**Kick-off memo: AC servo motor, 150 mm frame**

We supply feed and handling axes to a large machine-tool manufacturer, who reopens our prices every year. We want our own AC servo motor for these axes, 6,000 a year. It is a middle-priced product: every part has to earn its cost, but not at the expense of stopped machines.

What it has to do and fit:

- **Rating:** 3 kW, or 14.3 N m continuously at 2,000 rpm, both ways, and 36 N m for a few seconds. It runs on our three-phase 220 V drive and must turn smoothly at creep speed.
- **Shaft load:** 900 N across, 50 mm from the mounting face, together with 450 N along the shaft in either direction. Bearing life is 15,000 h at full speed.
- **Machine side:** a 150 mm square pad, a 130 H7 register 6 mm deep, and four M10 bolts on a 172 mm circle, driven from the motor's side.
- **Shaft end:** 28 h6 with an 8 x 7 x 56 key. The tip stands 81 mm from the mounting face, and the customer's hub stops at 6.5 mm.
- **Drive cables:** round size 28 plugs. One has four pins (earth and three phases), the other fifteen (5 V, and 2,500-line incremental signals with commutation). Both arrive on the same side, square to the shaft.
- **Room:** 260 mm behind the mounting face. Keep inside the 150 mm square, except on the plug side, where 140 mm from the shaft's centre is free with the connectors capped.
- **Mass:** 17 kg at most.
- **Surroundings:** coolant splash and chips, IP65, still air up to 40 °C. Insulation tests follow IEC 60034-1.
- **Service:** the feedback unit must be replaceable with the motor on the machine.

The axes are horizontal, so no holding brake is needed. Overload protection and the stop circuit are in the drive.

# The design

**What the shaft has to survive**

The rating is 14.3 N m x 209 rad/s = 3.0 kW. The side load matters more to the mechanics. It acts 65.5 mm in front of the front bearing's middle, and the bearings stand 149 mm apart. The front one therefore carries 900 x 214.5 / 149 = 1,300 N and the rear one 400 N. Bending at the root of the 28 mm shaft end is 900 x 43.5 / 2,155 = 18 MPa. Even a notch factor of 4 makes that only 73 MPa, against some 200 MPa for C45 steel in rotating bending. The customer's hub sets the diameter, not strength.

**Torque from a 150 mm square**

I choose surface magnets inside twelve wound teeth. The rotor is 78.8 mm across its bands and the iron is 90 mm long, so rated torque needs 14.3 / (2π x 0.0394² x 0.09) = 16 kPa of shear at the rotor's surface. A closed induction motor in still air gives perhaps 10 kPa. It would need about 55 mm more iron, and the 232 mm body would grow to nearly 290, against 260 allowed.

Eight poles need only 133 Hz at full speed, so 0.5 mm M400-50A sheet will do. Both cores have 180 sheets. At over a million of each a year, compound dies are the obvious process.

**Coils that a needle can wind**

Coils spread over several slots would have heads standing some 28 mm out of each end, and would use up all the spare length. One coil per tooth stands out 13 mm and can be wound in place. The price is a 2.8 mm lane down each slot for the needle. A tee-shaped wedge later fills that lane and parts the two phases.

Each coil has 88 turns of 0.8 mm wire, and four coils lie in parallel per phase. I estimate 1.02 N m per ampere: 14 A rated and 38 A at peak, where the teeth begin to saturate. Copper loss at rated torque is 3 x 14² x 0.73 / 4 = 107 W cold, or about 145 W hot.

**A ribbed tube that grips the iron**

That heat must leave without a fan, which would draw coolant mist and wants length behind the encoder. The iron therefore sits directly in a ribbed aluminium tube. A die-cast tube 160 mm long would lose 2.8 mm per side to 1° of draft. An extrusion in 6063-T6 has none, and gives ribs and bolt channels for free. The M10 bolts and their wrench reach the flange along those corner channels.

The stack is 135.2 mm across and the bore 135. At 180 °C the housing has about 0.3 mm of play, and the stack drops in. At 100 °C under load, with the iron some 8 K hotter than the housing, the aluminium has grown some 0.11 mm more than the iron, which leaves 0.09 mm of grip, or about 0.01 at the worst limits. Even that gives roughly 0.33 MPa, and 0.15 x 0.33 x 2π x 67.5² x 90 = 130 N m. A dog-point screw only sets the stack's angle.

**Smooth at creep speed**

Twelve teeth and eight poles cog 24 times a turn, every 15°. Two rings of magnets, turned 7.5° against each other, set one ring's pull against the other's. One sheet does both halves: its pin holes lie 3.75° off the poles, and the rear half is stacked turned over.

The magnets are bonded, and glass bands back up the bond. At full speed a 33 g magnet pulls with 0.033 x 0.037 x 209² = 53 N, which puts about 17 MPa into the tape. The running gap is 0.6 mm. The core is shrunk onto the shaft, 0.007 to 0.095 mm tight; I estimate 150 N m at the loosest.

**One bearing held, one free**

The front bearing locates the shaft, so heat barely moves the customer's hub. Its worst thrust is 450 N outward plus 160 N of preload. The equivalent load is 0.56 x 1,300 + 1.8 x 610 = 1,830 N. A 6207, at 25.5 kN, then lasts about 22,000 h. A 6206, at 19.5 kN and with a thrust factor nearer 1.7, would give some 11,000 h and miss the target.

Outward thrust goes into the shield's seat. Inward thrust goes through a circlip and the bearing into a screwed plate. The rear 6205 slides in its bore against a wave washer.

**Feedback on a shaft that grows**

With the front bearing fixed, the housing outgrows the shaft by about 0.14 mm at the encoder when 70 K warmer. A rigidly screwed encoder body would take that as thrust. A flexible coupling would add length and wind-up. I set the encoder's hub on a taper, and hold its body with a flat spring plate that gives along and across the axis but not in rotation.

The taper leans 2.9° a side, and at a friction of 0.15 it would let go by itself only above 8.5°. The hub therefore stays stuck when its screw is out, and its web has an M5 thread to jack it off. The M4 hub screw passes through that thread's 4.2 mm core.

**Castings, and keeping coolant out**

Both shields, the encoder cover and the power box are A380 die castings, machined only at seats, joints and holes. That is four dies, which 6,000 sets a year can carry over several years. Milling them from solid would waste most of the metal each time.

O-rings on the shields' spigots seal them in the housing, and seal the cover on the rear shield: 2 mm cord in 1.625 mm of room, about 19% squeeze. The box and both receptacles sit on flat gaskets. The shaft seal's spring side faces outward, towards the coolant.

**Wires without soldering on the line**

Coil ends solder into a ring-shaped board behind the winding. Leads soldered from there to the receptacle would mean an iron inside a finished motor. Instead, both receptacles are wired on the bench. The three phase leads pass through the box with bare crimp contacts, then latch into a plug at the open rear end. Plug and receptacle are rated 45 and 46 A, against 38 A peak. The earth lead has its own screw, which bonds box and housing. The encoder harness takes three quarters of a turn inside the cover, so the cover can stand back while it is plugged in.

**Building and opening it**

The wound and varnished stator goes into the hot housing from the front. The rotor, already in the front shield, is guided in on a fixture, because the magnets pull hard. Box, phase plug, rear shield, encoder and cover follow; seal, key and labels come last. For service, four M4 screws free the cover at the rear. It has to stand 100 mm back before its harness can be unplugged. With the hub screw and the spring plate's two outer screws out, a 3 x 12 mm pin goes into the tapped hole in the shaft's end. An M5 x 20 screw in the hub's web then pushes on the pin and draws the hub off.

**Against the brief**

- Rated and peak torque, smoothness: to be tested. The no-load voltage estimate is 124 V at 2,000 rpm, against the drive's 220 V; the winding's drop at 38 A must still be added.
- Shaft loads and bearing life: met by calculation for shaft and bearing fatigue, 22,000 h against 15,000. The grease's life at running heat has yet to be worked out. The front shield's 3.5 mm web under the same loads is to be tested.
- Machine, shaft and cable interfaces: met, with a 150 mm flange, 130 h7 pilot 5.5 mm high, 11 mm holes on 172 mm, 28 h6 shaft to 81 mm, hub stop at 6.5 mm, and 4 and 15 pins on top.
- Room: met, 232 mm of 260 behind the face and 126 mm of 140 above the shaft's centre with caps on, otherwise inside the 150 mm square.
- Mass: 14 to 15 kg estimated, inside 17; to be weighed.
- IP65 and IEC 60034-1 tests: to be tested.
- Still air at 40 °C: to be tested. The wire runs at 7 A/mm². At 100 °C the skin sheds some 0.15 m² x 12 W/m²K x 60 K = 110 W, less than the copper's 145 W. What the flange can carry must be worked out before release; if too little, the iron must grow. Whether the PBT insulators stay near 130 °C or below isn't shown.
- Encoder exchange on the machine: missed within the 260 mm. With the cover 100 mm back, it needs 332 mm behind the face, so the space there must be opened first. Jacking the hub off its taper must also be tried. Before release, the customer must agree to open up 332 mm for this job. If not, cover and harness must be changed so that 260 mm is enough. The model still has the cover and harness that need 332 mm.
- Volume: the processes suit 6,000 a year. Cost: not costed yet, and due before release.

Three points stay open. The winding has no temperature sensor, because the cable has no pin for one; the drive's overload trip must be matched to its heating. The stator's grip is slim at the worst limits when hot, and 10 K more would end it, so the sheets' limits must be narrowed. The rear bearing relies on its washer to stop the outer ring creeping; if an endurance run shows creep, its seat needs an O-ring.

design.py (build123d, millimetres) builds the pieces and their assembly, and ends with product, the parts list, where each made piece names the folder of its shop programs. Its other words: bodies: what moves as one, the first standing still; joins: how the copies of a body hold; joints: a tree, each at 0 in the pose drawn; cables: drawn only; order: each copy with the way it comes from, and how far; show: about six seconds of the product at work; stands: false if it is held, hung or bolted down; mounted: what a wall, door or bench holds; in_place: wound, tied or threaded where it sits; yearly: how many are made in a year; spec: the ratings, loads, sizes and flows of such a product; drives: what moves each axis; tools: tool points with their payload; tolerances: datums, sizes and fits that matter, by piece. Part 1 of 2:

FILE: design.py
"""Brushless AC servo motor, 150 mm frame: 3 kW, 14.3 N m at 2000 rpm, 12 teeth, 8 poles."""
from functools import cache
from math import asin, cos, degrees, hypot, radians, sin, sqrt, tan

from build123d import *


# The motor's axis is the product's x, with x = 0 at the flange's face.
# Pieces on that axis are drawn about their own z, with y up.

# ---------------------------------------------------------------- frame and standard faces
FRAME = 150
HALF = FRAME / 2
FLANGE_T, FLANGE_R = 14, 14
FLANGE_WALL, BOLT_SEAT_D, POCKET_DEPTH = 2.8, 23.4, 9
PILOT_D, PILOT_H = 130, 5.5  # 130 h7
MOUNT_PCD, MOUNT_D = 172, 11  # four M10 bolts
TIE_AT = (39.5, 65.3)  # the four M6 screws of each shield stand in a pinwheel
TIE_CLEAR, TIE_SINK_D, TIE_SINK, TIE_L = 6.6, 10.5, 6.5, 20
STOCK = 0.6  # on cast faces that are machined
DRAFT = 1
SPIGOT_L, SPIGOT_PLAY = 7, 0.05
CORD, GROOVE_W, GROOVE_DEPTH, GROOVE_FROM = 2, 2.7, 1.6, 2  # O-rings and their grooves
LEAD_IN = 0.5
RAMP_H, RAMP_ANGLE = 0.7, 20  # the ramp at each bore that an O-ring enters, ISO 3601-2
RAMP_L = RAMP_H / tan(radians(RAMP_ANGLE))

# Tapped holes: thread, pitch, depth of thread, depth of drill
TIE_TAP = (6, 1, 15, 17)
RETAINER_TAP = (4, 0.7, 9.5, 11)
COVER_TAP = (4, 0.7, 8.2, 9.4)
SOCKET_TAP = (3, 0.5, 7.3, 8.1)
SPRING_TAP = (3, 0.5, 6.6, 7.6)
TAIL_TAP = (4, 0.7, 9.5, 11)
BOX_TAP = (4, 0.7, 12, 13.5)
LOCK_TAP = (5, 0.8, 9.5, 11)
DRILL_POINT = 140

# ---------------------------------------------------------------- housing
HOUSING_L = 160
HOUSING_BACK = -FLANGE_T - HOUSING_L
RIBS, RIB_PITCH, RIB_W, RIB_EDGE = 15, 6.3, 2.6, 0.5
LAND = ((RIBS - 1) * RIB_PITCH + RIB_W) / 2  # half the width of a ribbed side
TUBE_R = 72  # floor of the middle grooves
SHALLOW, SHALLOW_DEPTH = 3, 3.5  # the outer grooves of each side, over the screws
CHANNEL_R, CHANNEL_BLEND = 74, 2  # round floor of the corner channels
FLUTES, FLUTE_R, FLUTE_PITCH, FLUTE_MID = 4, 0.65, 2.2, 68
BEADS, BEAD_R, BEAD_STEP = 4, 0.8, 2.2
FRONT_BORE, STATOR_D, REAR_BORE, RAW_BORE = 136, 135, 133, 131.5
FRONT_BORE_L = 9
LEAD_X, LEAD_PITCH = -155.5, 7  # where the three phase leads rise
LEAD_SLOT_X, LEAD_SLOT, LEAD_SLOT_DEPTH = -156.5, (23, 11), 12  # the phase leads' crimp contacts pass through it

# ---------------------------------------------------------------- front shield, bearing and seal
RECESS_R, RECESS_Z, HUB_R, WEB_T = 58, -3.5, 31.5, 3.5
FACE_RIB_ANGLES, FACE_RIB_W, FACE_RIB_H, RIB_BLEND = (90, 210, 330), 6, 4.5, 1
SEAL = (35, 55, 8)  # DIN 3760: bore, outside, width
SEAL_FLOOR, THROAT_D = -3, 50
SEAL_FIT, LIP_FIT = 0.3, 0.6  # of the rubber case in its bore and of the lip on the shaft
FRONT_BEARING = (35, 72, 17)  # 6207
FRONT_BEARING_X = -7  # its outer face
FRONT_INNER_X = FRONT_BEARING_X - FRONT_BEARING[2]
PINCH = 0.15  # the outer ring stands proud of its boss, so that the retainer clamps it
FRONT_BOSS_X = FRONT_INNER_X + PINCH
FRONT_BOSS_R, FRONT_RING_R, FRONT_RELIEF_D = 40.3, 64, 62
RETAINER_PCD, RETAINER_D, RETAINER_BORE, RETAINER_T = 81, 94, 63, 2
RETAINER_ANGLES = (30, 150, 270)
INNER_RIB_W, RIB_HOLLOW, RIB_HOLLOW_W = 2.5, (44, 62.3), 2.8

# ---------------------------------------------------------------- rear shield, bearing and cover
REAR_T, REAR_CORNER, REAR_CHANNEL_R = 7, 4, 75.5
REAR_BEARING = (25, 52, 15)  # 6205
WAVES, WAVE_FREE, WAVE_H, WAVE_T, WAVE_BITE, WAVE_D = 4, 3.1, 2, 0.5, 0.3, (42, 51)  # free and fitted height
REAR_BOSS_H, REAR_BOSS_R, REAR_RING_R, REAR_RELIEF_D, REAR_THROAT_D = 19, 30.5, 61, 40, 22
COVER_BORE, COVER_SPIGOT_L, COVER_RING_R = 98, 6, 44
POST_R, POST_D = 31, 8  # posts for the encoder's spring plate
COVER_X = HOUSING_BACK - REAR_T
COVER_L, COVER_R, COVER_EDGE = 51, 52.5, 2
EAR_PCD, EAR_R, EAR_T, EAR_CLEAR = 124, 9.5, 7, 4.5

# ---------------------------------------------------------------- box, pedestal and receptacles
BOX_X, PEDESTAL_X = -146, -209
BOX_W, BOX_H, BOX_R, BOX_WALL, BOX_BOSS_R = 40, 26, 3, 3, 4
BOX_FLOOR, BOX_CLEAR, BOX_SINK_D = 5, 4.5, 9
BOX_SCREW_AT, EARTH_AT = (2, 11), (8, 0)  # from the middle of the box
PAD_X, PAD, PAD_PLAY = 6.5, (18, 31, 3), 0.3  # the box stands on a bare pad, inside its gasket
GASKET_T, GASKET_W, GASKET_SQUEEZE = 1.5, 41.4, 0.3
BUSH_WALL, BUSH_FIT, BUSH_L = 1, 0.3, 3.8  # the oblong bush round the phase leads
BUSH_OPENING = [size - 2 * BUSH_WALL for size in LEAD_SLOT]
BOX_RIM = GASKET_T - GASKET_SQUEEZE
BOX_TOP = FRAME + BOX_H
SOCKET_PITCH, SOCKET_CLEAR = 32, 3.4  # flange of a size 28 round receptacle, four M3
SOCKET_W, SOCKET_T, SOCKET_SEAT = 39, 4.5, 2
SHELL_D, SHELL_TOP, INSERT_D, CUP_END = 32.6, 23, 24, -6
CAP_D, CAP_LID_D, CAP_LID_T, CAP_SKIRT = 36, 38.5, 2, 14
STRAP_W, STRAP_T, STRAP_BOW, STRAP_FLARE = 9, 1.6, 7, 4
WASHERS_T = {3: 1.5, 4: 1.8}  # a plain and a spring washer, captive on M3 and M4
POWER_PIN_R, POWER_PIN_D, POWER_CUP_D = 7, 3.6, 4.8  # contacts of size 8, for 46 A
PLATE_X, PLATE = -83, (66, 36, 0.3)
LABEL_X, LABEL_L, LABEL_FROM, LABEL_ARC, LABEL_T = -210, 34, 123, 44, 0.15

# ---------------------------------------------------------------- stator
TEETH, SHEETS, SHEET_T = 12, 180, 0.5
STACK = SHEETS * SHEET_T
STACK_X = -44  # front face of both stacks
STACK_BACK = STACK_X - STACK
STATOR_BORE = 80
SHRINK = 0.2  # the housing goes on at 180 C; at 100 C under load it still grips by 0.09, and by 0.01 at the worst limits
STATOR_BAND = 0.055  # the die holds the sheets' outside within this, each way
TOOTH_W, SLOT_TOP, SLOT_FLOOR, SLOT_MOUTH, SLOT_R = 11, 42.5, 60.5, 3, 1
HALF_PITCH = 180 / TEETH
WELD_NOTCHES, WELD_NOTCH_D = 6, 4
LOCK_X, LOCK_L, LOCK_DOG, LOCK_DEPTH = STACK_X - 14, 8, (3.5, 2.5), 1.5  # a sealed dog-point screw under the nameplate is the key that the stack slides in on
LINER_T, LINER_PLAY, LINER_OVER = 0.25, 0.03, 3  # 3 of creepage from wire to iron at the stack's ends
COIL_IN, COIL_GAP, COIL_BEND = 43.8, 0.3, 1.5
LANE = 2.8  # stays free down the middle of each slot, for a winding needle of 2.2
WEDGE_W, WEDGE_PLAY, WEDGE_OVER = 10.6, 0.05, 8
FRAME_T, FRAME_IN, FRAME_OUT, FRAME_WALL = LINER_OVER + COIL_BEND, 40.5, 64.5, 2.4
FRAME_LIP_T, FRAME_LIP_H, FRAME_H = 1.6, 12.5, 16
PEG_R, PEG_D, PEG_H, PEG_ANGLES = 63.3, 1.8, 2.5, (30, 150, 270)
TURNS, WIRE_D, COIL_OHMS, PEAK_AMPS = 88, 0.8, 0.73, 38  # laid square, the enamelled wire fills 65% of a coil's room beside the lane
TAIL_RADII = (47, 56)  # a coil's star end and phase end
BOARD_D, BOARD_BORE, BOARD_T = 131, 84, 1.6
BOARD_X = STACK_BACK - FRAME_H
TAIL_HOLE, PIN_HOLE, PEG_HOLE = 1.1, 2.4, 2
HEADER, HEADER_WALL, HEADER_R = (21.5, 8.5, 9), 1.2, 53.5  # the winding's socket on the board; its three ways lie along a radius
CONTACT_D, FLAG_H = 3.5, 5.5  # its contacts, and the head of its plug
LEAD_D, LEAD_BEND = 2.8, 8.5

# ---------------------------------------------------------------- rotor
SHAFT_D, SHAFT_TIP = 28, 81  # 28 h6
SHOULDER_X = PILOT_H + 1  # a hub stops here, clear of boss and seal
TRACK_D = SEAL[0] - 0.15  # 35 h11: the bearing passes over the seal's track without touching it
KEY = (8, 7, 56)  # DIN 6885 A
KEY_FROM, KEYWAY_DEPTH, KEY_ANGLE = 22, 4, -10
KEYWAY_W = KEY[0] - 0.03  # P9
CENTRE_D, CENTRE_PILOT, CENTRE_DEPTH = 5.3, 2.5, 6  # DIN 332 A 2.5
COLLAR_D, CORE_SEAT_D, NECK_D, TAIL_D = 44, 40, 32, 20
BEARING_FIT, CORE_FIT, RING_FIT = 0.01, 0.05, 0.06  # k5, s6, and the balance rings' shrink fit
SEAT_LIMITS = [(0.002, 0.013), (0.043, 0.059), (0.002, 0.011)]  # ISO 286: 35 k5, 40 s6 and 25 k5
CORE_BAND = 0.036  # the die holds the sheets' bore within this, each way, so the core grips at all limits
RELIEF_W, RELIEF_DEPTH = 1.6, 0.3
CLIP_T, CLIP_GROOVE_D = 1.5, 33  # DIN 471 35 x 1.5
RING_T, RING_D, RING_HOLES, RING_HOLE_D = 6, 68, 12, 6.5
RING_BORE = CORE_SEAT_D + CORE_FIT - RING_FIT
COLLAR_X = STACK_X + RING_T
CORE_SEAT_X = STACK_BACK - RING_T
REAR_BEARING_X = HOUSING_BACK + WAVE_H + REAR_BEARING[2]
TAPER_X, TAPER_L, TAPER_D, TAPER = -182, 14, 9.4, 1 / 10
POLES, CORE_R, NIB_W, NIB_H = 8, 34.5, 1.6, 0.8
MAGNET_H, MAGNET_EDGE, BOND, SKEW = 4.7, 1.5, 0.05, 7.5
CORE_PINS, CORE_PIN_R, CORE_PIN_D, CORE_PIN_WALL = 4, 27, 6, 0.75  # ISO 13337
CORE_PIN_OVER = 2.5  # their chamfered ends stand clear of the sheets, in holes of the balance rings
CORE_PIN_L = STACK + 2 * CORE_PIN_OVER
BAND_W, BAND_T = 20, 0.2

# ---------------------------------------------------------------- encoder
SPRING_T, SPRING_BORE, SPRING_PAD_D = 0.3, 20, 7
BLADE_W, BLADE_SPAN, BLADE_WINDOW = 1.2, 33, 4
SPRING_X = COVER_X - COVER_SPIGOT_L
ENCODER_X = SPRING_X - SPRING_T
ENCODER_D, ENCODER_L, ENCODER_SCREW_R, ENCODER_HUB_D = 48, 20, 19.5, 15
FOOT_D, FOOT_H = 6, 1  # the encoder's two feet leave the spring plate free to bend
HUB_X, HUB_WEB_X = -186, -200
HUB_JACK_D = 5  # jacking thread M5 in the hub's web; the M4 hub screw passes through its core of 4.2
PLUG, PLUG_Y, PLUG_Z, PLUG_TURN = (14, 8, 3.6), -18, 3.1, -90
HARNESS_D, HARNESS_BEND = 5, 15

UP = (Align.CENTER, Align.CENTER, Align.MIN)
DOWN = (Align.CENTER, Align.CENTER, Align.MAX)


# ================================================================ sketch helpers
def polar(radius, angle):
    return radius * cos(radians(angle)), radius * sin(radians(angle))


def lean(height, angle=DRAFT):
    return height * tan(radians(angle))


def outline(points, plane=Plane.XY):
    """A closed sketch through (u, v) or (u, v, corner radius)."""
    with BuildSketch(plane) as sketch:
        with BuildLine():
            Polyline([p[:2] for p in points], close=True)
        make_face()
        for u, v, *radius in points:
            if radius:
                fillet(sketch.vertices().sort_by_distance((u, v, 0))[0], radius[0])
    return sketch.sketch


def section(points):
    """Half a section through a round piece: (radius, z)."""
    return outline(points, Plane.XZ)


def ring(bore, outside, z0, z1, edge=0.0):
    """The section of a plain ring, with its edges chamfered."""
    a, b = bore / 2, outside / 2
    if not edge:
        return section([(a, z0), (b, z0), (b, z1), (a, z1)])
    return section([(a + edge, z0), (b - edge, z0), (b, z0 + edge), (b, z1 - edge), (b - edge, z1), (a + edge, z1), (a, z1 - edge), (a, z0 + edge)])


@cache
def tapped(tap):
    """The room of a tapped hole that goes down from z = 0."""
    d, pitch, thread, drilled = tap
    core = (d - pitch) / 2
    with BuildPart() as hole:
        revolve(section([(0, 0), (d / 2, 0), (d / 2, -thread), (core, -thread), (core, -drilled), (0, -drilled - core / tan(radians(DRILL_POINT / 2)))]), Axis.Z)
    return hole.part


def spigot(bore, root, way, length=SPIGOT_L):
    """The outline of a spigot from its root to its end, with O-ring groove and lead-in."""
    r = (bore - SPIGOT_PLAY) / 2
    steps = [(r, 0), (r, GROOVE_FROM), (r - GROOVE_DEPTH, GROOVE_FROM), (r - GROOVE_DEPTH, GROOVE_FROM + GROOVE_W), (r, GROOVE_FROM + GROOVE_W), (r, length - LEAD_IN), (r - LEAD_IN, length)]
    return [(radius, root + way * z) for radius, z in steps]


TIES = [(TIE_AT[0], TIE_AT[1]), (-TIE_AT[1], TIE_AT[0]), (-TIE_AT[0], -TIE_AT[1]), (TIE_AT[1], -TIE_AT[0])]
DIAGONALS = (45, 135, 225, 315)
MOUNTS = [polar(MOUNT_PCD / 2, a) for a in DIAGONALS]
EARS = [polar(EAR_PCD / 2, a) for a in DIAGONALS]
RETAINER_HOLES = [polar(RETAINER_PCD / 2, a) for a in RETAINER_ANGLES]
POSTS = [(POST_R, 0), (-POST_R, 0)]
ENCODER_HOLES = [(0, ENCODER_SCREW_R), (0, -ENCODER_SCREW_R)]
SOCKET_HOLES = [(i * SOCKET_PITCH / 2, j * SOCKET_PITCH / 2) for i, j in ((1, 1), (-1, 1), (-1, -1), (1, -1))]
TOOTH_ANGLES = [HALF_PITCH + 2 * HALF_PITCH * k for k in range(TEETH)]
SLOT_ANGLES = [2 * HALF_PITCH * k for k in range(TEETH)]
LEADS = [-LEAD_PITCH, 0, LEAD_PITCH]
BOX_SCREWS = [(BOX_SCREW_AT[0], way * BOX_SCREW_AT[1]) for way in (-1, 1)]
FLOOR_SCREWS = [*BOX_SCREWS, EARTH_AT]
FLOOR_SLOT = (LEAD_SLOT_X - BOX_X, 0)
HEADER_PINS = [(HEADER_R + x, 0) for x in LEADS]  # on the board
CORE_PIN_PLACES = [polar(CORE_PIN_R, SKEW / 2 + 360 * k / CORE_PINS) for k in range(CORE_PINS)]


# ================================================================ housing
def cross_outline(channel_r, corner):
    """Four flat sides with a channel for a mounting bolt in each corner."""
    with BuildSketch() as sketch:
        RectangleRounded(FRAME, 2 * LAND, corner)
        RectangleRounded(2 * LAND, FRAME, corner)
        Circle(channel_r)
        Rectangle(FRAME, FRAME, mode=Mode.INTERSECT)
        fillet([v for v in sketch.vertices() if abs(hypot(v.X, v.Y) - channel_r) < 0.01 and abs(min(abs(v.X), abs(v.Y)) - LAND) < 0.01], CHANNEL_BLEND)
    return sketch.sketch


@cache
def housing_profile():
    """The extrusion. Its top has a flat for the box; the underside is like a side."""
    width = RIB_PITCH - RIB_W
    with BuildSketch() as profile:
        add(cross_outline(CHANNEL_R, RIB_EDGE))
        for side in (0, 90, 180, 270):
            for k in range(RIBS - 1):
                across = (k + 1 - RIBS / 2) * RIB_PITCH
                outer = min(k, RIBS - 2 - k) < SHALLOW
                if outer or side != 90:
                    floor = HALF - SHALLOW_DEPTH if outer else sqrt(TUBE_R**2 - across**2)
                    with Locations(Rot(0, 0, side) * Pos(floor, across)):
                        RectangleRounded(10, width, 1.2, align=(Align.MIN, Align.CENTER), mode=Mode.SUBTRACT)
        fillet([v for v in profile.vertices() if max(abs(v.X), abs(v.Y)) > HALF - 0.01 and min(abs(v.X), abs(v.Y)) < LAND - 1], RIB_EDGE)
        for side in (0, 90, 180, 270):
            with Locations(Rot(0, 0, side) * Pos(FLUTE_MID, 0)):
                with GridLocations(FLUTE_PITCH, 2 * LAND, FLUTES, 2):
                    Circle(FLUTE_R, mode=Mode.SUBTRACT)
        with Locations([polar(CHANNEL_R, a + (k - (BEADS - 1) / 2) * BEAD_STEP) for a in DIAGONALS for k in range(BEADS)]):
            Circle(BEAD_R)
        Circle(RAW_BORE / 2, mode=Mode.SUBTRACT)
    return profile.sketch


# The stepped bore: front spigot, stator seat with its shoulder, rear spigot
HOUSING_BORE = [(FRONT_BORE / 2 + RAMP_H, 0), (FRONT_BORE / 2, -RAMP_L), (FRONT_BORE / 2, -FRONT_BORE_L), (STATOR_D / 2, -FRONT_BORE_L - 2),
                (STATOR_D / 2, STACK_BACK + FLANGE_T), (REAR_BORE / 2, STACK_BACK + FLANGE_T), (REAR_BORE / 2, RAMP_L - HOUSING_L), (REAR_BORE / 2 + RAMP_H, -HOUSING_L)]
BOX_HOLES = [(y, BOX_X + FLANGE_T + x) for x, y in FLOOR_SCREWS]  # (x, z) on the housing's top


def on_top(x, z):
    return Pos(x, HALF, z) * Rot(-90, 0, 0)


def make_housing():
    with BuildPart() as housing:
        extrude(housing_profile(), HOUSING_L, dir=(0, 0, -1))
        revolve(section([(0, 0), *HOUSING_BORE, (0, -HOUSING_L)]), Axis.Z, mode=Mode.SUBTRACT)
        with Locations(TIES + [Pos(x, y, -HOUSING_L) * Rot(180, 0, 0) for x, y in TIES]):
            add(tapped(TIE_TAP), mode=Mode.SUBTRACT)
        with Locations([on_top(*p) for p in BOX_HOLES]):
            add(tapped(BOX_TAP), mode=Mode.SUBTRACT)
        with Locations(on_top(0, LOCK_X + FLANGE_T)):
            add(tapped(LOCK_TAP), mode=Mode.SUBTRACT)
        with BuildSketch(on_top(0, LEAD_SLOT_X + FLANGE_T)):
            SlotOverall(*LEAD_SLOT)
        extrude(amount=-LEAD_SLOT_DEPTH, mode=Mode.SUBTRACT)
    return housing.part


# ================================================================ front shield
def radial_ribs(angles, r0, r1, foot, top, width):
    """Drafted ribs with rounded backs, from radius r0 to r1 and from z = foot to top."""
    draft = lean(abs(top - foot), 2 * DRAFT)
    with BuildPart() as ribs:
        for angle in angles:
            across = Plane(polar(r0, angle), x_dir=polar(1, angle + 90), z_dir=polar(1, angle))
            extrude(outline([(-width / 2 - draft, foot), (width / 2 + draft, foot), (width / 2, top, 1), (-width / 2, top, 1)], across), r1 - r0, dir=across.z_dir)
    return ribs.part


FRONT_PARTING, THROAT_PARTING = -FLANGE_T - STOCK, -5


@cache
def flange_pocket():
    """The flange is cored from the back, from one screw's boss round a bolt's seat to the next."""
    edge = HALF - FLANGE_WALL
    with BuildPart() as pocket:
        with BuildSketch(Plane.XY.offset(FRONT_PARTING)) as mouth:
            Polygon((0, 0), TIES[3], (edge, TIES[3][1]), (edge, MOUNTS[0][1]), (MOUNTS[0][0], edge), (TIE_AT[0], edge), TIE_AT, align=None)
            with Locations(Rot(0, 0, 180)):
                Circle(FRONT_BORE / 2 + 1.6, mode=Mode.SUBTRACT)
            with Locations(MOUNTS[0]):
                Circle(BOLT_SEAT_D / 2, mode=Mode.SUBTRACT)
            with Locations(Pos(TIES[0]) * Rot(0, 0, 180), Pos(TIES[3]) * Rot(0, 0, 270)):
                Circle(TIE_SINK_D / 2 + 1.7, mode=Mode.SUBTRACT)
            fillet(mouth.vertices(), 1.2)
        extrude(amount=POCKET_DEPTH, taper=2 * DRAFT)
        fillet(pocket.edges().group_by(Axis.Z)[-1], 0.5)
    return pocket.part


@cache
def rib_hollows():
    """The ribs of the face are cored from the back."""
    web = RECESS_Z - WEB_T
    with BuildPart() as hollows:
        with BuildSketch(Plane.XY.offset(web)):
            with Locations([Rot(0, 0, a) * Pos(sum(RIB_HOLLOW) / 2, 0) for a in FACE_RIB_ANGLES]):
                SlotOverall(RIB_HOLLOW[1] - RIB_HOLLOW[0], RIB_HOLLOW_W)
        extrude(amount=WEB_T, taper=4 * DRAFT)
        fillet(hollows.edges().group_by(Axis.Z)[-1], 0.6)
    return hollows.part


@cache
def front_shield_casting():
    web, spigot_end, boss_end, seat, relief = RECESS_Z - WEB_T, -FLANGE_T - SPIGOT_L - STOCK, FRONT_BOSS_X - STOCK, FRONT_BEARING_X - STOCK, FRONT_BEARING_X + 1
    throat, seal, pilot, ring_r, bore = THROAT_D / 2, SEAL[1] / 2 - STOCK, PILOT_D / 2 + STOCK, FRONT_BORE / 2 + STOCK, FRONT_BEARING[1] / 2 - STOCK
    with BuildPart() as casting:
        with BuildSketch(Plane.XY.offset(FRONT_PARTING)):
            RectangleRounded(FRAME, FRAME, FLANGE_R)
        extrude(amount=FLANGE_T + 2 * STOCK, taper=DRAFT)
        Cylinder(ring_r + 1, 4 * FLANGE_T, mode=Mode.SUBTRACT)
        revolve(section([(throat, THROAT_PARTING), (throat + 0.15, SEAL_FLOOR + STOCK), (seal - 0.2, SEAL_FLOOR + STOCK, 0.6), (seal + 0.2, PILOT_H), (HUB_R, PILOT_H, 0.8), (HUB_R + 0.5, RECESS_Z, 2.5),
                         (RECESS_R - 0.5, RECESS_Z, 2.5), (RECESS_R, PILOT_H, 0.5), (pilot - 0.1, PILOT_H), (pilot + 0.1, STOCK, 0.6), (ring_r + 2, STOCK), (ring_r + 2, FRONT_PARTING),
                         (ring_r + 0.1, FRONT_PARTING, 0.6), (ring_r - 0.1, spigot_end), (FRONT_RING_R + 0.3, spigot_end), (FRONT_RING_R - 0.3, web, 1.2), (FRONT_BOSS_R + 0.7, web, 1.5),
                         (FRONT_BOSS_R, boss_end), (bore + 0.3, boss_end), (bore - 0.3, seat, 0.6), (FRONT_RELIEF_D / 2 + 0.3, seat), (FRONT_RELIEF_D / 2, relief, 0.6), (throat + 0.1, relief)]), Axis.Z)
        add(radial_ribs(FACE_RIB_ANGLES, HUB_R - 1, RECESS_R + 1, RECESS_Z - 1, RECESS_Z + FACE_RIB_H, FACE_RIB_W))
        fillet(casting.edges(Select.NEW), RIB_BLEND)
        add(radial_ribs(range(15, 360, 60), FRONT_BOSS_R - 1, FRONT_RING_R + 1, web + 1, -FLANGE_T - 4, INNER_RIB_W))
        with Locations([(x, y, boss_end) for x, y in RETAINER_HOLES]):  # bosses for the retainer's screws
            Cone(3.9, 4.3, web + 1 - boss_end, align=UP)
        with PolarLocations(0, 4):
            add(flange_pocket(), mode=Mode.SUBTRACT)
        add(rib_hollows(), mode=Mode.SUBTRACT)
        # The holes are cored, then drilled.
        with Locations([(x, y, boss_end) for x, y in RETAINER_HOLES]):
            Cone(1.6, 1.25, 10, align=UP, mode=Mode.SUBTRACT)
        with Locations([(x, y, FRONT_PARTING) for x, y in MOUNTS]):
            Cone(MOUNT_D / 2 - 0.8, MOUNT_D / 2 - 0.2, FLANGE_T + 2 * STOCK, align=UP, mode=Mode.SUBTRACT)
        with Locations([(x, y, FRONT_PARTING) for x, y in TIES]):
            Cone(TIE_CLEAR / 2 - 0.4, TIE_CLEAR / 2 + 0.1, FLANGE_T + 2 * STOCK, align=UP, mode=Mode.SUBTRACT)
        with Locations([(x, y, STOCK) for x, y in TIES]):
            Cone(TIE_SINK_D / 2 - 0.55, TIE_SINK_D / 2 - 0.25, TIE_SINK + 0.3, align=DOWN, mode=Mode.SUBTRACT)
    return casting.part


# What the lathe leaves: the flange's face with the pilot, the back with the spigot, and both bores
FRONT_FACE = [(PILOT_D / 2 - 0.8, PILOT_H), (PILOT_D / 2, PILOT_H - 0.8), (PILOT_D / 2, 0)]
FRONT_SPIGOT = spigot(FRONT_BORE, -FLANGE_T, -1)
SEAL_BORE = [(SEAL[1] / 2 + LEAD_IN, PILOT_H), (SEAL[1] / 2, PILOT_H - 2 * LEAD_IN), (SEAL[1] / 2, SEAL_FLOOR)]
FRONT_SEAT = [(FRONT_BEARING[1] / 2 + LEAD_IN, FRONT_BOSS_X), (FRONT_BEARING[1] / 2, FRONT_BOSS_X + 2 * LEAD_IN), (FRONT_BEARING[1] / 2, FRONT_BEARING_X)]
MOUNT_EDGE = 0.4


def make_front_shield():
    end = -FLANGE_T - SPIGOT_L
    with BuildPart() as shield:
        add(front_shield_casting())
        revolve(section([(FRONT_FACE[0][0], 10), *FRONT_FACE, (FRAME, 0), (FRAME, 10)]), Axis.Z, mode=Mode.SUBTRACT)
        revolve(section([(0, PILOT_H), *SEAL_BORE, (0, SEAL_FLOOR)]), Axis.Z, mode=Mode.SUBTRACT)
        revolve(section([(FRAME, -FLANGE_T), *FRONT_SPIGOT, (55, end), (55, FRONT_BOSS_X), *FRONT_SEAT, (0, FRONT_BEARING_X), (0, -30), (FRAME, -30)]), Axis.Z, mode=Mode.SUBTRACT)
        with Locations(MOUNTS):
            CounterSinkHole(MOUNT_D / 2, MOUNT_D / 2 + MOUNT_EDGE, FLANGE_T, 90)
        with Locations(TIES):
            CounterBoreHole(TIE_CLEAR / 2, TIE_SINK_D / 2, TIE_SINK, FLANGE_T)
        with Locations([Pos(x, y, FRONT_BOSS_X) * Rot(180, 0, 0) for x, y in RETAINER_HOLES]):
            add(tapped(RETAINER_TAP), mode=Mode.SUBTRACT)
    return shield.part


def make_bearing_retainer():
    # Its screws spring it over the outer ring, down to their bosses; it is flat here
    with BuildPart() as retainer:
        with BuildSketch():
            Circle(RETAINER_D / 2)
            Circle(RETAINER_BORE / 2, mode=Mode.SUBTRACT)
            with Locations(RETAINER_HOLES):
                Circle(4.5 / 2, mode=Mode.SUBTRACT)
        extrude(amount=RETAINER_T)
    return retainer.part


# ================================================================ rear shield; z = 0 lies on the housing
REAR_THROAT_PARTING = -3


@cache
def rear_shield_casting():
    back, floor, well, end = -REAR_T - STOCK, -1.5, 1 - REAR_T, -REAR_T - COVER_SPIGOT_L - STOCK
    throat, bore, ring_r, cover = REAR_THROAT_D / 2, REAR_BEARING[1] / 2 - STOCK, REAR_BORE / 2 + STOCK, COVER_BORE / 2 + STOCK
    with BuildPart() as casting:
        with BuildSketch(Plane.XY.offset(STOCK)):
            add(cross_outline(REAR_CHANNEL_R, REAR_CORNER))
        extrude(amount=back - STOCK, taper=DRAFT)
        Cylinder(ring_r + 1, 4 * REAR_T, mode=Mode.SUBTRACT)
        # Bearing boss and both spigots
        revolve(section([(throat, REAR_THROAT_PARTING), (throat + 0.1, -1), (REAR_RELIEF_D / 2, -1, 0.6), (REAR_RELIEF_D / 2 + 0.3, STOCK), (bore - 0.3, STOCK, 0.6), (bore + 0.3, REAR_BOSS_H + STOCK), (REAR_BOSS_R, REAR_BOSS_H + STOCK), (REAR_BOSS_R + 0.8, floor, 2),
                         (REAR_RING_R, floor, 2), (REAR_RING_R + 0.5, SPIGOT_L + STOCK), (ring_r - 0.1, SPIGOT_L + STOCK), (ring_r + 0.1, STOCK, 0.6), (ring_r + 2, STOCK), (ring_r + 2, back),
                         (cover + 0.1, back, 0.6), (cover - 0.1, end), (COVER_RING_R + 0.4, end), (COVER_RING_R, well, 1.5), (throat + 0.2, well)]), Axis.Z)
        add(radial_ribs(DIAGONALS, REAR_BOSS_R - 1, REAR_RING_R + 1, floor - 1, 4, INNER_RIB_W))
        with Locations([(*polar(EAR_PCD / 2 - 1, a), floor - 1) for a in DIAGONALS]):  # bosses over the cover's screws
            Cone(4.6, 4.2, 8, align=UP)
        with Locations([(x, y, end) for x, y in POSTS]):
            Cone(POST_D / 2, POST_D / 2 + 0.4, well + 1 - end, align=UP)
        with Locations([(x, y, back) for x, y in EARS]):  # cored, then drilled
            Cone(1.55, 1.25, 8, align=UP, mode=Mode.SUBTRACT)
    return casting.part


REAR_SPIGOT = spigot(REAR_BORE, 0, 1)
COVER_SPIGOT = spigot(COVER_BORE, -REAR_T, -1, COVER_SPIGOT_L)
REAR_SEAT_R, REAR_SEAT_LIMITS = REAR_BEARING[1] / 2 + 0.005, (0, 0.019)  # 52 H6: the outer ring slides
REAR_SEAT = [(REAR_SEAT_R + LEAD_IN, REAR_BOSS_H), (REAR_SEAT_R, REAR_BOSS_H - 2 * LEAD_IN), (REAR_SEAT_R, 0)]


def make_rear_shield():
    end = -REAR_T - COVER_SPIGOT_L
    with BuildPart() as shield:
        add(rear_shield_casting())
        revolve(section([(FRAME, 0), *REAR_SPIGOT, (45, SPIGOT_L), (45, REAR_BOSS_H), *REAR_SEAT, (0, 0), (0, 30), (FRAME, 30)]), Axis.Z, mode=Mode.SUBTRACT)
        revolve(section([(FRAME, -REAR_T), *COVER_SPIGOT, (0, end), (0, -30), (FRAME, -30)]), Axis.Z, mode=Mode.SUBTRACT)
        with Locations(TIES):
            Hole(TIE_CLEAR / 2, REAR_T)
        with Locations([Pos(x, y, -REAR_T) * Rot(180, 0, 0) for x, y in EARS]):
            add(tapped(COVER_TAP), mode=Mode.SUBTRACT)
        with Locations([Pos(x, y, end) * Rot(180, 0, 0) for x, y in POSTS]):
            add(tapped(SPRING_TAP), mode=Mode.SUBTRACT)
    return shield.part


# ================================================================ power box and encoder cover
def socket_block(top, height):
    """The square seat of a receptacle, widening down from the plane top."""
    spread = lean(height)
    with BuildPart() as block:
        with BuildSketch(top.offset(-height)):
            RectangleRounded(BOX_W + 2 * spread, BOX_W + 2 * spread, BOX_R + spread)
        extrude(amount=height, taper=DRAFT)
    return block.part


def socket_pocket(top, height):
    """The room under a receptacle, between four screw bosses."""
    wall, boss = BOX_W / 2 - BOX_WALL + 0.5, SOCKET_PITCH / 2 - BOX_BOSS_R
    quarter = [(wall, boss, 2), (boss, boss, 3), (boss, wall, 2)]
    points = [(*Vector(x, y).rotate(Axis.Z, a),)[:2] + (r,) for a in (0, 90, 180, 270) for x, y, r in quarter]
    with BuildPart() as pocket:
        extrude(outline(points, top.reverse()), height, taper=1.5 * DRAFT)
    return pocket.part


@cache
def power_box_casting():
    top = Plane.XY.offset(BOX_H)
    with BuildPart() as casting:
        add(socket_block(top, BOX_H + STOCK))
        add(socket_pocket(top, BOX_H - BOX_FLOOR), mode=Mode.SUBTRACT)
        fillet(casting.edges().filter_by_position(Axis.Z, BOX_FLOOR - 0.1, BOX_FLOOR + 0.1), 0.6)
    return casting.part


def make_power_box():
    """z = 0 lies on the housing. Pad and floor are left bare, so the earth screw bonds the box too."""
    with BuildPart() as box:
        add(power_box_casting())
        split(bisect_by=Plane.XY.offset(BOX_RIM), keep=Keep.TOP)
        with BuildSketch():
            with Locations((PAD_X, 0)):
                RectangleRounded(*PAD)
        extrude(amount=BOX_RIM)
        with BuildSketch():
            with Locations(FLOOR_SLOT):
                SlotOverall(*LEAD_SLOT, rotation=90)
            with Locations(FLOOR_SCREWS):
                Circle(BOX_CLEAR / 2)
        extrude(amount=BOX_FLOOR + 1, mode=Mode.SUBTRACT)
        with Locations([(x, y, BOX_FLOOR) for x, y in BOX_SCREWS]):  # sunk heads leave the floor free for the earth lead
            Cone(BOX_CLEAR / 2, BOX_SINK_D / 2, (BOX_SINK_D - BOX_CLEAR) / 2, align=DOWN, mode=Mode.SUBTRACT)
        with Locations([(x, y, BOX_H) for x, y in SOCKET_HOLES]):
            add(tapped(SOCKET_TAP), mode=Mode.SUBTRACT)
    return box.part


def make_box_gasket():
    """It seals the box, and holds the three phase leads clear of the housing's edge."""
    with BuildPart() as gasket:
        with BuildSketch():
            RectangleRounded(GASKET_W, GASKET_W, BOX_R + 0.5)
            with Locations(FLOOR_SLOT):
                SlotOverall(*BUSH_OPENING, rotation=90, mode=Mode.SUBTRACT)
            with Locations((PAD_X, 0)):  # window for the box's pad
                RectangleRounded(PAD[0] + 2 * PAD_PLAY, PAD[1] + 2 * PAD_PLAY, PAD[2] + PAD_PLAY, mode=Mode.SUBTRACT)
        extrude(amount=GASKET_T)
    return gasket.part


def make_lead_bush():
    with BuildPart() as bush:
        with BuildSketch():
            SlotOverall(*(size + BUSH_FIT for size in LEAD_SLOT), rotation=90)
            SlotOverall(*BUSH_OPENING, rotation=90, mode=Mode.SUBTRACT)
        extrude(amount=BUSH_L)
        chamfer(bush.edges().group_by(Axis.Z)[0] + bush.edges().group_by(Axis.Z)[-1], 0.3)
    return bush.part


PEDESTAL_Z = PEDESTAL_X - COVER_X
PEDESTAL_DEPTH = 32
COVER_SEAT_L = COVER_SPIGOT_L + 1
COVER_SEAT = [(COVER_BORE / 2 + RAMP_H, 0), (COVER_BORE / 2, -RAMP_L), (COVER_BORE / 2, -COVER_SEAT_L)]


@cache
def cover_room():
    mouth, depth = COVER_BORE / 2 - 0.3, COVER_L - 3
    with BuildPart() as room:
        revolve(section([(0, STOCK), (mouth, STOCK), (mouth - lean(depth + STOCK, 1.4 * DRAFT), -depth, 1.5), (0, -depth)]), Axis.Z)
    return room.part


@cache
def encoder_cover_casting():
    """z = 0 lies on the rear shield."""
    top = Plane(on_top(0, PEDESTAL_Z))
    with BuildPart() as casting:
        revolve(section([(0, STOCK), (COVER_R - lean(-STOCK), STOCK), (COVER_R - lean(COVER_L), -COVER_L, COVER_EDGE), (0, -COVER_L)]), Axis.Z)
        for angle in DIAGONALS[:2]:
            with BuildSketch(Plane.XY.offset(STOCK)):
                SlotCenterToCenter(EAR_PCD, 2 * EAR_R, rotation=angle)
            extrude(amount=-EAR_T - STOCK, taper=2 * DRAFT)
            fillet([e for e in casting.edges(Select.NEW) if e.center().Z < 0], RIB_BLEND)
        add(socket_block(top, PEDESTAL_DEPTH))
        fillet(casting.edges(Select.NEW), RIB_BLEND)
        add(socket_pocket(top, PEDESTAL_DEPTH), mode=Mode.SUBTRACT)
        add(cover_room(), mode=Mode.SUBTRACT)
    return casting.part


def make_encoder_cover():
    with BuildPart() as cover:
        add(encoder_cover_casting())
        split(bisect_by=Plane.XY, keep=Keep.BOTTOM)
        revolve(section([(0, 0), *COVER_SEAT, (0, -COVER_SEAT_L)]), Axis.Z, mode=Mode.SUBTRACT)
        with Locations(EARS):
            Hole(EAR_CLEAR / 2, EAR_T + 1)
        with Locations([on_top(x, PEDESTAL_Z + z) for x, z in SOCKET_HOLES]):
            add(tapped(SOCKET_TAP), mode=Mode.SUBTRACT)
    return cover.part


def make_nameplate():
    with BuildPart() as plate:
        with BuildSketch():
            RectangleRounded(*PLATE[:2], 2)
        extrude(amount=PLATE[2])
    return plate.part


def make_warning_label():
    """As it lies on the cover, about the cover's own origin."""
    mid = LABEL_X - COVER_X
    ends = (mid - LABEL_L / 2 - 1, mid + LABEL_L / 2 + 1)
    facing = LABEL_FROM + LABEL_ARC / 2
    with BuildPart() as label:
        revolve(section([(COVER_R + lean(z) + t, z) for z, t in ((ends[0], 0), (ends[0], LABEL_T), (ends[1], LABEL_T), (ends[1], 0))]), Axis.Z)
        with BuildSketch(Plane((0, 0, mid), x_dir=(0, 0, 1), z_dir=polar(1, facing))):
            RectangleRounded(LABEL_L, 2 * COVER_R * sin(radians(LABEL_ARC / 2)), 3)
        extrude(amount=HALF, mode=Mode.INTERSECT)
    return label.part


# ================================================================ stator
def flank(along, off=0.0):
    """Half a slot's width at this distance from the axis, kept off the tooth by off."""
    return (along * sin(radians(HALF_PITCH)) - TOOTH_W / 2 - off) / cos(radians(HALF_PITCH))


# One slot with its mouth, along +x
SLOT = [(STATOR_BORE / 2 - 2, -SLOT_MOUTH / 2), (SLOT_TOP, -SLOT_MOUTH / 2), (SLOT_TOP, -flank(SLOT_TOP), SLOT_R / 2), (SLOT_FLOOR, -flank(SLOT_FLOOR), SLOT_R),
        (SLOT_FLOOR, flank(SLOT_FLOOR), SLOT_R), (SLOT_TOP, flank(SLOT_TOP), SLOT_R / 2), (SLOT_TOP, SLOT_MOUTH / 2), (STATOR_BORE / 2 - 2, SLOT_MOUTH / 2)]
NOTCHES = [polar(STATOR_D / 2 + 0.5, a) for a in TOOTH_ANGLES[:: TEETH // WELD_NOTCHES]]


def make_stator_lamination():
    with BuildPart() as sheet:
        with BuildSketch():
            Circle((STATOR_D + SHRINK) / 2)
            Circle(STATOR_BORE / 2, mode=Mode.SUBTRACT)
            with PolarLocations(0, TEETH):
                add(outline(SLOT), mode=Mode.SUBTRACT)
            with Locations(NOTCHES):  # the stack is welded along these
                Circle(WELD_NOTCH_D / 2, mode=Mode.SUBTRACT)
            with Locations((0, STATOR_D / 2)):  # for the lock screw
                RectangleRounded(LOCK_DOG[0] + 0.1, 2 * LOCK_DEPTH, 0.3, mode=Mode.SUBTRACT)
        extrude(amount=SHEET_T)
    return sheet.part


def frame_slot():
    """The stack's slot, with a mouth that widens up through the lip."""
    mouth, top = SLOT_MOUTH / 2, FRAME_LIP_H + 1
    with BuildPart() as slot:
        extrude(outline(SLOT), FRAME_T, dir=(0, 0, 1))
        extrude(outline([(-mouth, 0), (mouth, 0), (mouth + lean(top), top), (-mouth - lean(top), top)], Plane.YZ.offset(FRAME_IN - 1)), SLOT_TOP + 2 - FRAME_IN, dir=(1, 0, 0))
    return slot.part


def saddle_bevels():
    """The wire bends over these, on each side of a saddle."""
    side, top, size = TOOTH_W / 2 + 0.2, FRAME_T + 0.2, COIL_BEND
    with BuildPart() as bevels:
        extrude(outline([(side, top - size), (side, top), (side - size, top)], Plane.YZ.offset(COIL_IN - 0.6)), COIL_OUT - COIL_IN + 0.7, dir=(1, 0, 0))
        mirror(about=Plane.XZ)
    return bevels.part


def saddle_hollows():
    """The saddles are cored from below, to an even wall."""
    r0, r1 = FRAME_IN + FRAME_WALL, FRAME_OUT - FRAME_WALL + 0.3
    with BuildPart() as hollows:
        with BuildSketch():
            with PolarLocations((r0 + r1) / 2, TEETH, HALF_PITCH):
                RectangleRounded(r1 - r0, TOOTH_W - 2 * FRAME_WALL, 1)
        extrude(amount=FRAME_T - FRAME_WALL, taper=2 * DRAFT)
    return hollows.part


def make_end_frame():
    """It insulates the stack's end: a saddle on each tooth, a lip at the bore, and a wall that carries the board."""
    lip, wall = FRAME_IN + FRAME_LIP_T, FRAME_OUT - FRAME_WALL
    with BuildPart() as frame:
        revolve(section([(FRAME_IN, 0), (FRAME_OUT, 0), (FRAME_OUT - 0.2, FRAME_H), (wall + 0.2, FRAME_H), (wall, FRAME_T, 0.6), (lip, FRAME_T), (lip - 0.15, FRAME_LIP_H), (FRAME_IN + 0.15, FRAME_LIP_H)]), Axis.Z)
        with PolarLocations(0, TEETH):
            add(frame_slot(), mode=Mode.SUBTRACT)
        with PolarLocations(0, TEETH, HALF_PITCH):
            add(saddle_bevels(), mode=Mode.SUBTRACT)
        add(saddle_hollows(), mode=Mode.SUBTRACT)
        with Locations([(*polar(PEG_R, a), FRAME_H) for a in PEG_ANGLES]):
            Cone(PEG_D / 2, PEG_D / 2 - 0.15, PEG_H, align=UP)
    return frame.part


LINER_L = STACK + 2 * LINER_OVER
LINER_LIP = SLOT_MOUTH / 2 + 0.1  # where each lip ends, from the slot's middle


def liner_corners(off):
    """The face of the liner that lies off the slot's walls by off, from one lip's end round to the other's."""
    top, floor, back = SLOT_TOP + off, SLOT_FLOOR - off, off - LINER_PLAY
    side = [(floor, flank(floor, off), SLOT_R - back), (top, flank(top, off), SLOT_R / 2 - back), (top, LINER_LIP)]
    return [(u, -v, *radius) for u, v, *radius in side[::-1]] + side


def make_slot_liner():
    """It lines the whole slot. Its lips are folded in along the tooth tips, and lap the wedge by 3.7."""
    # It is a class F laminate of polyester film and fleece
    with BuildPart() as liner:
        extrude(outline(liner_corners(LINER_PLAY) + liner_corners(LINER_PLAY + LINER_T)[::-1]), LINER_L, dir=(0, 0, 1))
    return liner.part


WEDGE_BASE = SLOT_TOP + LINER_PLAY + LINER_T + 0.02
WEDGE_L = STACK + 2 * WEDGE_OVER
WEDGE_RIDGE = (COIL_IN - WEDGE_PLAY) / cos(radians(HALF_PITCH)) - WEDGE_BASE
STEM_W, STEM_H = LANE - 2 * WEDGE_PLAY, SLOT_FLOOR - COIL_GAP - WEDGE_PLAY - WEDGE_BASE
WEDGE_SIDE = [(0, WEDGE_W / 2), (WEDGE_RIDGE - lean(WEDGE_W / 2, HALF_PITCH), WEDGE_W / 2), (WEDGE_RIDGE - lean(STEM_W / 2, HALF_PITCH), STEM_W / 2), (STEM_H, STEM_W / 2)]
WEDGE = [(u, -v) for u, v in WEDGE_SIDE] + WEDGE_SIDE[::-1]


def make_slot_wedge():
    """A tee. Its head lies on the liner's lips and closes the slot's mouth.
    Its stem is the phase separator: it fills the needle's lane down to the floor, and runs on between the coils' heads."""
    with BuildPart() as wedge:
        extrude(outline(WEDGE), WEDGE_L, dir=(0, 0, 1))
    return wedge.part


COIL_SIDE = TOOTH_W / 2 + COIL_GAP
COIL_OUT = (SLOT_FLOOR - COIL_GAP - COIL_SIDE * sin(radians(HALF_PITCH))) / cos(radians(HALF_PITCH))


def make_coil():
    """Round a tooth that lies along +x. z = 0 is the middle of the stack; both ends stand up to the board."""
    part_line = lambda u: lean(u, HALF_PITCH) - LANE / 2 / cos(radians(HALF_PITCH))
    corner = (SLOT_FLOOR - COIL_GAP) * cos(radians(HALF_PITCH)) + LANE / 2 * sin(radians(HALF_PITCH))
    head = STACK / 2 + FRAME_T
    with BuildPart() as coil:
        with BuildLine(Plane.YZ) as quarter_turn:
            FilletPolyline((COIL_SIDE, 0), (COIL_SIDE, head), (0, head), radius=COIL_BEND)
        sweep(outline([(COIL_IN, COIL_SIDE), (COIL_OUT, COIL_SIDE, 1), (corner, part_line(corner), 1.5), (COIL_IN, part_line(COIL_IN), 1.5)]), quarter_turn.line)
        mirror(about=Plane.XZ)
        mirror(about=Plane.XY)
        with Locations([(r, 0, head + 2) for r in TAIL_RADII]):
            Cylinder(WIRE_D / 2, FRAME_H - FRAME_T + BOARD_T - 1, align=UP)
    return coil.part


def make_connection_board():
    with BuildPart() as board:
        with BuildSketch():
            Circle(BOARD_D / 2)
            Circle(BOARD_BORE / 2, mode=Mode.SUBTRACT)
            with Locations([polar(r, a) for r in TAIL_RADII for a in TOOTH_ANGLES]):
                Circle(TAIL_HOLE / 2, mode=Mode.SUBTRACT)
            with Locations(HEADER_PINS):
                Circle(PIN_HOLE / 2, mode=Mode.SUBTRACT)
            with Locations([polar(PEG_R, a) for a in PEG_ANGLES]):
                Circle(PEG_HOLE / 2, mode=Mode.SUBTRACT)
        extrude(amount=BOARD_T)
    return board.part


def plug_nose(tight):
    """What enters the winding's socket; one corner is cut off as its key. z = 0 lies on the board."""
    x, y = ((size + tight) / 2 - HEADER_WALL for size in HEADER[:2])
    with BuildPart() as nose:
        extrude(outline([(-x, -y), (x, -y), (x, y - 1.5), (x - 1.5, y), (-x, y)], Plane.XY.offset(HEADER_WALL)), HEADER[2] - HEADER_WALL, dir=(0, 0, 1))
        with GridLocations(LEAD_PITCH, 0, len(LEADS), 1):
            Cylinder(CONTACT_D / 2, HEADER[2] - 1, align=UP, mode=Mode.SUBTRACT)
    return nose.part


def make_winding_socket():
    with BuildPart() as socket:
        Box(*HEADER, align=UP)
        add(plug_nose(0), mode=Mode.SUBTRACT)
        with GridLocations(LEAD_PITCH, 0, len(LEADS), 1):
            Cylinder(PIN_HOLE / 2 - 0.1, BOARD_T + 1, align=DOWN)
    return socket.part


def make_winding_plug():
    """Its leads leave at the side of its head. The rear shield's spigot stands close behind it, so it can't back out."""
    with BuildPart() as plug:
        with Locations((0, 0, HEADER[2])):
            Box(*HEADER[:2], FLAG_H, align=UP)
        chamfer(plug.edges().group_by(Axis.Z)[-1], 0.5)
        add(plug_nose(0.04))
    return plug.part


# ================================================================ rotor
TAIL_X = TAPER_X - TAPER_L
JOURNAL_END = HOUSING_BACK + WAVE_H - 1
# Ground seats: diameter, the shoulder that it starts at, its free end
SEATS = [(FRONT_BEARING[0] + BEARING_FIT, FRONT_INNER_X, FRONT_BEARING_X), (CORE_SEAT_D + CORE_FIT, COLLAR_X, CORE_SEAT_X - 1), (REAR_BEARING[0] + BEARING_FIT, REAR_BEARING_X, JOURNAL_END)]
# Grooves: floor diameter, lower z. The circlip's, and a relief at each ground shoulder
SHAFT_GROOVES = [(CLIP_GROOVE_D, FRONT_BEARING_X), (FRONT_BEARING[0] - 2 * RELIEF_DEPTH, FRONT_INNER_X), (CORE_SEAT_D - 2 * RELIEF_DEPTH, COLLAR_X - RELIEF_W), (REAR_BEARING[0] - 2 * RELIEF_DEPTH, REAR_BEARING_X - RELIEF_W)]
TAIL_CENTRE_D, SHOULDER_R = 5, 1

def shaft_outline(stock=0.0):
    """From the tip to the collar, and from the tail to the collar; stock is left on what is ground."""
    out, track, front, core, rear = (d / 2 + stock for d in (SHAFT_D, TRACK_D, *(seat[0] for seat in SEATS)))
    collar, neck, tail, tip = COLLAR_D / 2, NECK_D / 2, TAIL_D / 2, (TAPER_D - TAPER * TAPER_L) / 2
    nose = [(out - stock - 1, SHAFT_TIP), (out, SHAFT_TIP - 1 - stock), (out, SHOULDER_X, SHOULDER_R - stock), (track - stock - 0.6, SHOULDER_X), (track, SHOULDER_X - 1.6 - stock),
            (track, FRONT_BEARING_X + RELIEF_W - 0.2), (front, FRONT_BEARING_X + 0.6), (front, FRONT_INNER_X), (collar - 0.5, FRONT_INNER_X), (collar, FRONT_INNER_X - 0.5)]
    back = [(tip - 0.3, TAIL_X), (tip + 0.015 + stock, TAIL_X + 0.3 + stock), (TAPER_D / 2 + stock, TAPER_X, SHOULDER_R - stock), (tail - 0.5, TAPER_X), (tail, TAPER_X + 0.5), (tail, JOURNAL_END, 0.8),
            (rear - stock - 0.5, JOURNAL_END), (rear, JOURNAL_END + 1 + stock),
            (rear, REAR_BEARING_X), (neck - 0.5, REAR_BEARING_X), (neck, REAR_BEARING_X + 0.5), (neck, SEATS[1][2], 1), (core - stock - 0.5, SEATS[1][2]), (core, SEATS[1][2] + 1 + stock), (core, COLLAR_X),
            (collar - 0.5, COLLAR_X), (collar, COLLAR_X + 0.5)]
    return nose, back


def make_shaft():
    """The keyway looks to -y."""
    nose, back = shaft_outline()
    cone = (CENTRE_D - CENTRE_PILOT) / 2 / tan(radians(30))
    with BuildPart() as shaft:
        revolve(section([(0, SHAFT_TIP - CENTRE_DEPTH - lean(CENTRE_PILOT / 2, 20)), (CENTRE_PILOT / 2, SHAFT_TIP - CENTRE_DEPTH), (CENTRE_PILOT / 2, SHAFT_TIP - cone), (CENTRE_D / 2, SHAFT_TIP),
                         *nose, *back[::-1], (TAIL_CENTRE_D / 2, TAIL_X), (0, TAIL_X + TAIL_CENTRE_D / 2 / tan(radians(30)))]), Axis.Z)
        for floor, z in SHAFT_GROOVES:
            revolve(ring(floor, COLLAR_D + 2, z, z + RELIEF_W), Axis.Z, mode=Mode.SUBTRACT)
        with Locations(Pos(0, 0, TAIL_X) * Rot(180, 0, 0)):
            add(tapped(TAIL_TAP), mode=Mode.SUBTRACT)
        with BuildSketch(Plane.XZ.offset(SHAFT_D / 2 - KEYWAY_DEPTH)):
            with Locations((0, KEY_FROM + SHAFT_TIP / 2)):
                SlotOverall(SHAFT_TIP, KEYWAY_W, rotation=90)
        extrude(amount=KEY[1], mode=Mode.SUBTRACT)
    return shaft.part


def make_key():
    with BuildPart() as key:
        with BuildSketch(Plane.XZ):
            SlotOverall(KEY[2], KEY[0], rotation=90)
        extrude(amount=KEY[1])
        chamfer(key.edges().group_by(Axis.Y)[0] + key.edges().group_by(Axis.Y)[-1], 0.3)
    return key.part


def make_rotor_lamination():
    """A pole lies along +x; the nibs between the poles place the magnets. The pin holes stand half the skew off the poles:
    the rear half of the sheets is turned over, and so the same four pins set it the whole skew further on."""
    with BuildPart() as sheet:
        with BuildSketch():
            Circle(CORE_R)
            with PolarLocations(CORE_R, POLES, 180 / POLES):
                RectangleRounded(2 * NIB_H, NIB_W, 0.3)
            Circle(CORE_SEAT_D / 2, mode=Mode.SUBTRACT)
            with Locations(CORE_PIN_PLACES):
                Circle(CORE_PIN_D / 2, mode=Mode.SUBTRACT)
        extrude(amount=SHEET_T)
    return sheet.part


def make_core_pin():
    """A slotted spring pin, as it sits in its holes."""
    r, bore = CORE_PIN_D / 2, CORE_PIN_D / 2 - CORE_PIN_WALL
    with BuildPart() as pin:
        revolve(section([(bore, 0), (r - 0.4, 0), (r, 1.2), (r, CORE_PIN_L - 1.2), (r - 0.4, CORE_PIN_L), (bore, CORE_PIN_L)]), Axis.Z)
        Box(CORE_PIN_D, 0.5, CORE_PIN_L, align=(Align.MIN, Align.CENTER, Align.MIN), mode=Mode.SUBTRACT)
    return pin.part


def make_magnet():
    """A crowned tile: its back is a tighter arc than its seat, for a sinusoidal field."""
    seat = CORE_R + BOND
    half = 180 / POLES - (NIB_W / 2 + BOND) / radians(1) / seat
    with BuildPart() as magnet:
        with BuildSketch():
            with BuildLine():
                ThreePointArc(polar(seat, -half), (seat, 0), polar(seat, half))
                Line(polar(seat, half), polar(seat + MAGNET_EDGE, half))
                ThreePointArc(polar(seat + MAGNET_EDGE, half), (CORE_R + MAGNET_H, 0), polar(seat + MAGNET_EDGE, -half))
                Line(polar(seat + MAGNET_EDGE, -half), polar(seat, -half))
            make_face()
        extrude(amount=STACK / 2, dir=(0, 0, 1))
    return magnet.part


def make_rotor_band():
    bore = 2 * (CORE_R + MAGNET_H)
    with BuildPart() as band:
        revolve(ring(bore, bore + 2 * BAND_T, -BAND_W / 2, BAND_W / 2), Axis.Z)
    return band.part


RING_HOLE_PLACES = [polar(CORE_PIN_R, 360 * k / RING_HOLES) for k in range(RING_HOLES)]


def make_balance_ring():
    """Its holes take balancing weights; four of them also take the ends of the core's pins."""
    with BuildPart() as disc:
        revolve(ring(RING_BORE, RING_D, 0, RING_T, LEAD_IN), Axis.Z)
        with Locations(RING_HOLE_PLACES):
            Hole(RING_HOLE_D / 2)
    return disc.part


# ================================================================ bearings and seals, bought
def bearing_split(size):
    return size[0] + 0.32 * (size[1] - size[0])


def ball_track(size, play=0.0):
    """The room that the balls sweep."""
    with BuildPart() as track:
        with Locations((0, 0, size[2] / 2)):
            Torus((size[0] + size[1]) / 4, 0.15 * (size[1] - size[0]) + play)
    return track.part


def inner_ring(size):
    with BuildPart() as race:
        revolve(ring(size[0], bearing_split(size), 0, size[2], 0.5), Axis.Z)
        add(ball_track(size, 0.02), mode=Mode.SUBTRACT)
    return race.part


def outer_ring(size):
    """The outer ring with the balls and both seals."""
    bore, outside, width = bearing_split(size) / 2 + 0.1, size[1] / 2, size[2]
    land = outside - 0.16 * (size[1] - size[0])
    with BuildPart() as race:
        revolve(section([(bore, 0.6), (land, 0.6), (land, 0), (outside, 0, 1), (outside, width, 1), (land, width), (land, width - 0.6), (bore, width - 0.6)]), Axis.Z)
        add(ball_track(size))
    return race.part


def make_front_inner_ring():
    return inner_ring(FRONT_BEARING)


def make_front_outer_ring():
    return outer_ring(FRONT_BEARING)


def make_rear_inner_ring():
    return inner_ring(REAR_BEARING)


def make_rear_outer_ring():
    return outer_ring(REAR_BEARING)


def make_circlip():
    with BuildPart() as clip:
        with BuildSketch():
            with Locations((0, 0.7)):
                Circle(CLIP_GROOVE_D / 2 + 3.2)
            with Locations((-4, -19), (4, -19)):
                Circle(2.8)
                Circle(1.25, mode=Mode.SUBTRACT)
            Circle(CLIP_GROOVE_D / 2, mode=Mode.SUBTRACT)
            with Locations((0, -19)):
                Rectangle(3, 8, mode=Mode.SUBTRACT)
        extrude(amount=CLIP_T)
    return clip.part


def make_wave_washer():
    """Pressed from its free to its fitted height, it loads the bearings with 160 N, which also keeps the rear outer ring from creeping."""
    # It has its fitted height, and bites a little into its seat
    rise = (WAVE_H + WAVE_BITE - WAVE_T) / 2
    rims = [Edge.make_spline([Vector(*polar(d / 2, a), rise * (1 + cos(radians(WAVES * a)))) for a in range(0, 360, 10)], periodic=True) for d in WAVE_D]
    with BuildPart() as washer:
        add(Solid.extrude(Face.make_surface_from_curves(*rims), (0, 0, WAVE_T)))
    return washer.part


GARTER = (20.3, 5.4, 0.9)  # radius, height, radius of the coil


def make_lip_seal():
    """Its open side faces out; the lip is drawn into the shaft."""
    shaft, case, width = SEAL[0] / 2, (SEAL[1] + SEAL_FIT) / 2, SEAL[2]
    with BuildPart() as seal:
        revolve(section([(shaft + 0.4, 0), (case - 0.5, 0), (case, 0.8), (case, width, 0.6), (case - 2, width, 0.6), (case - 2.2, 1.8, 0.8), (shaft + 2, 1.8, 0.8), (GARTER[0] - GARTER[2], GARTER[1] - 1),
                         (GARTER[0] - GARTER[2], GARTER[1] + 0.7), (GARTER[0] - 0.4, width - 1), (shaft + 0.9, width - 1), (shaft - LIP_FIT / 2, GARTER[1]), (shaft + 0.8, 2.5)]), Axis.Z)
    return seal.part


def make_garter_spring():
    with BuildPart() as spring:
        with Locations((0, 0, GARTER[1])):
            Torus(GARTER[0], GARTER[2])
    return spring.part


def o_ring(outside):
    with BuildPart() as cord:
        Torus((outside - CORD) / 2, CORD / 2)
    return cord.part


def make_front_o_ring():
    return o_ring(FRONT_BORE)


def make_rear_o_ring():
    return o_ring(REAR_BORE)


def make_cover_o_ring():
    return o_ring(COVER_BORE)
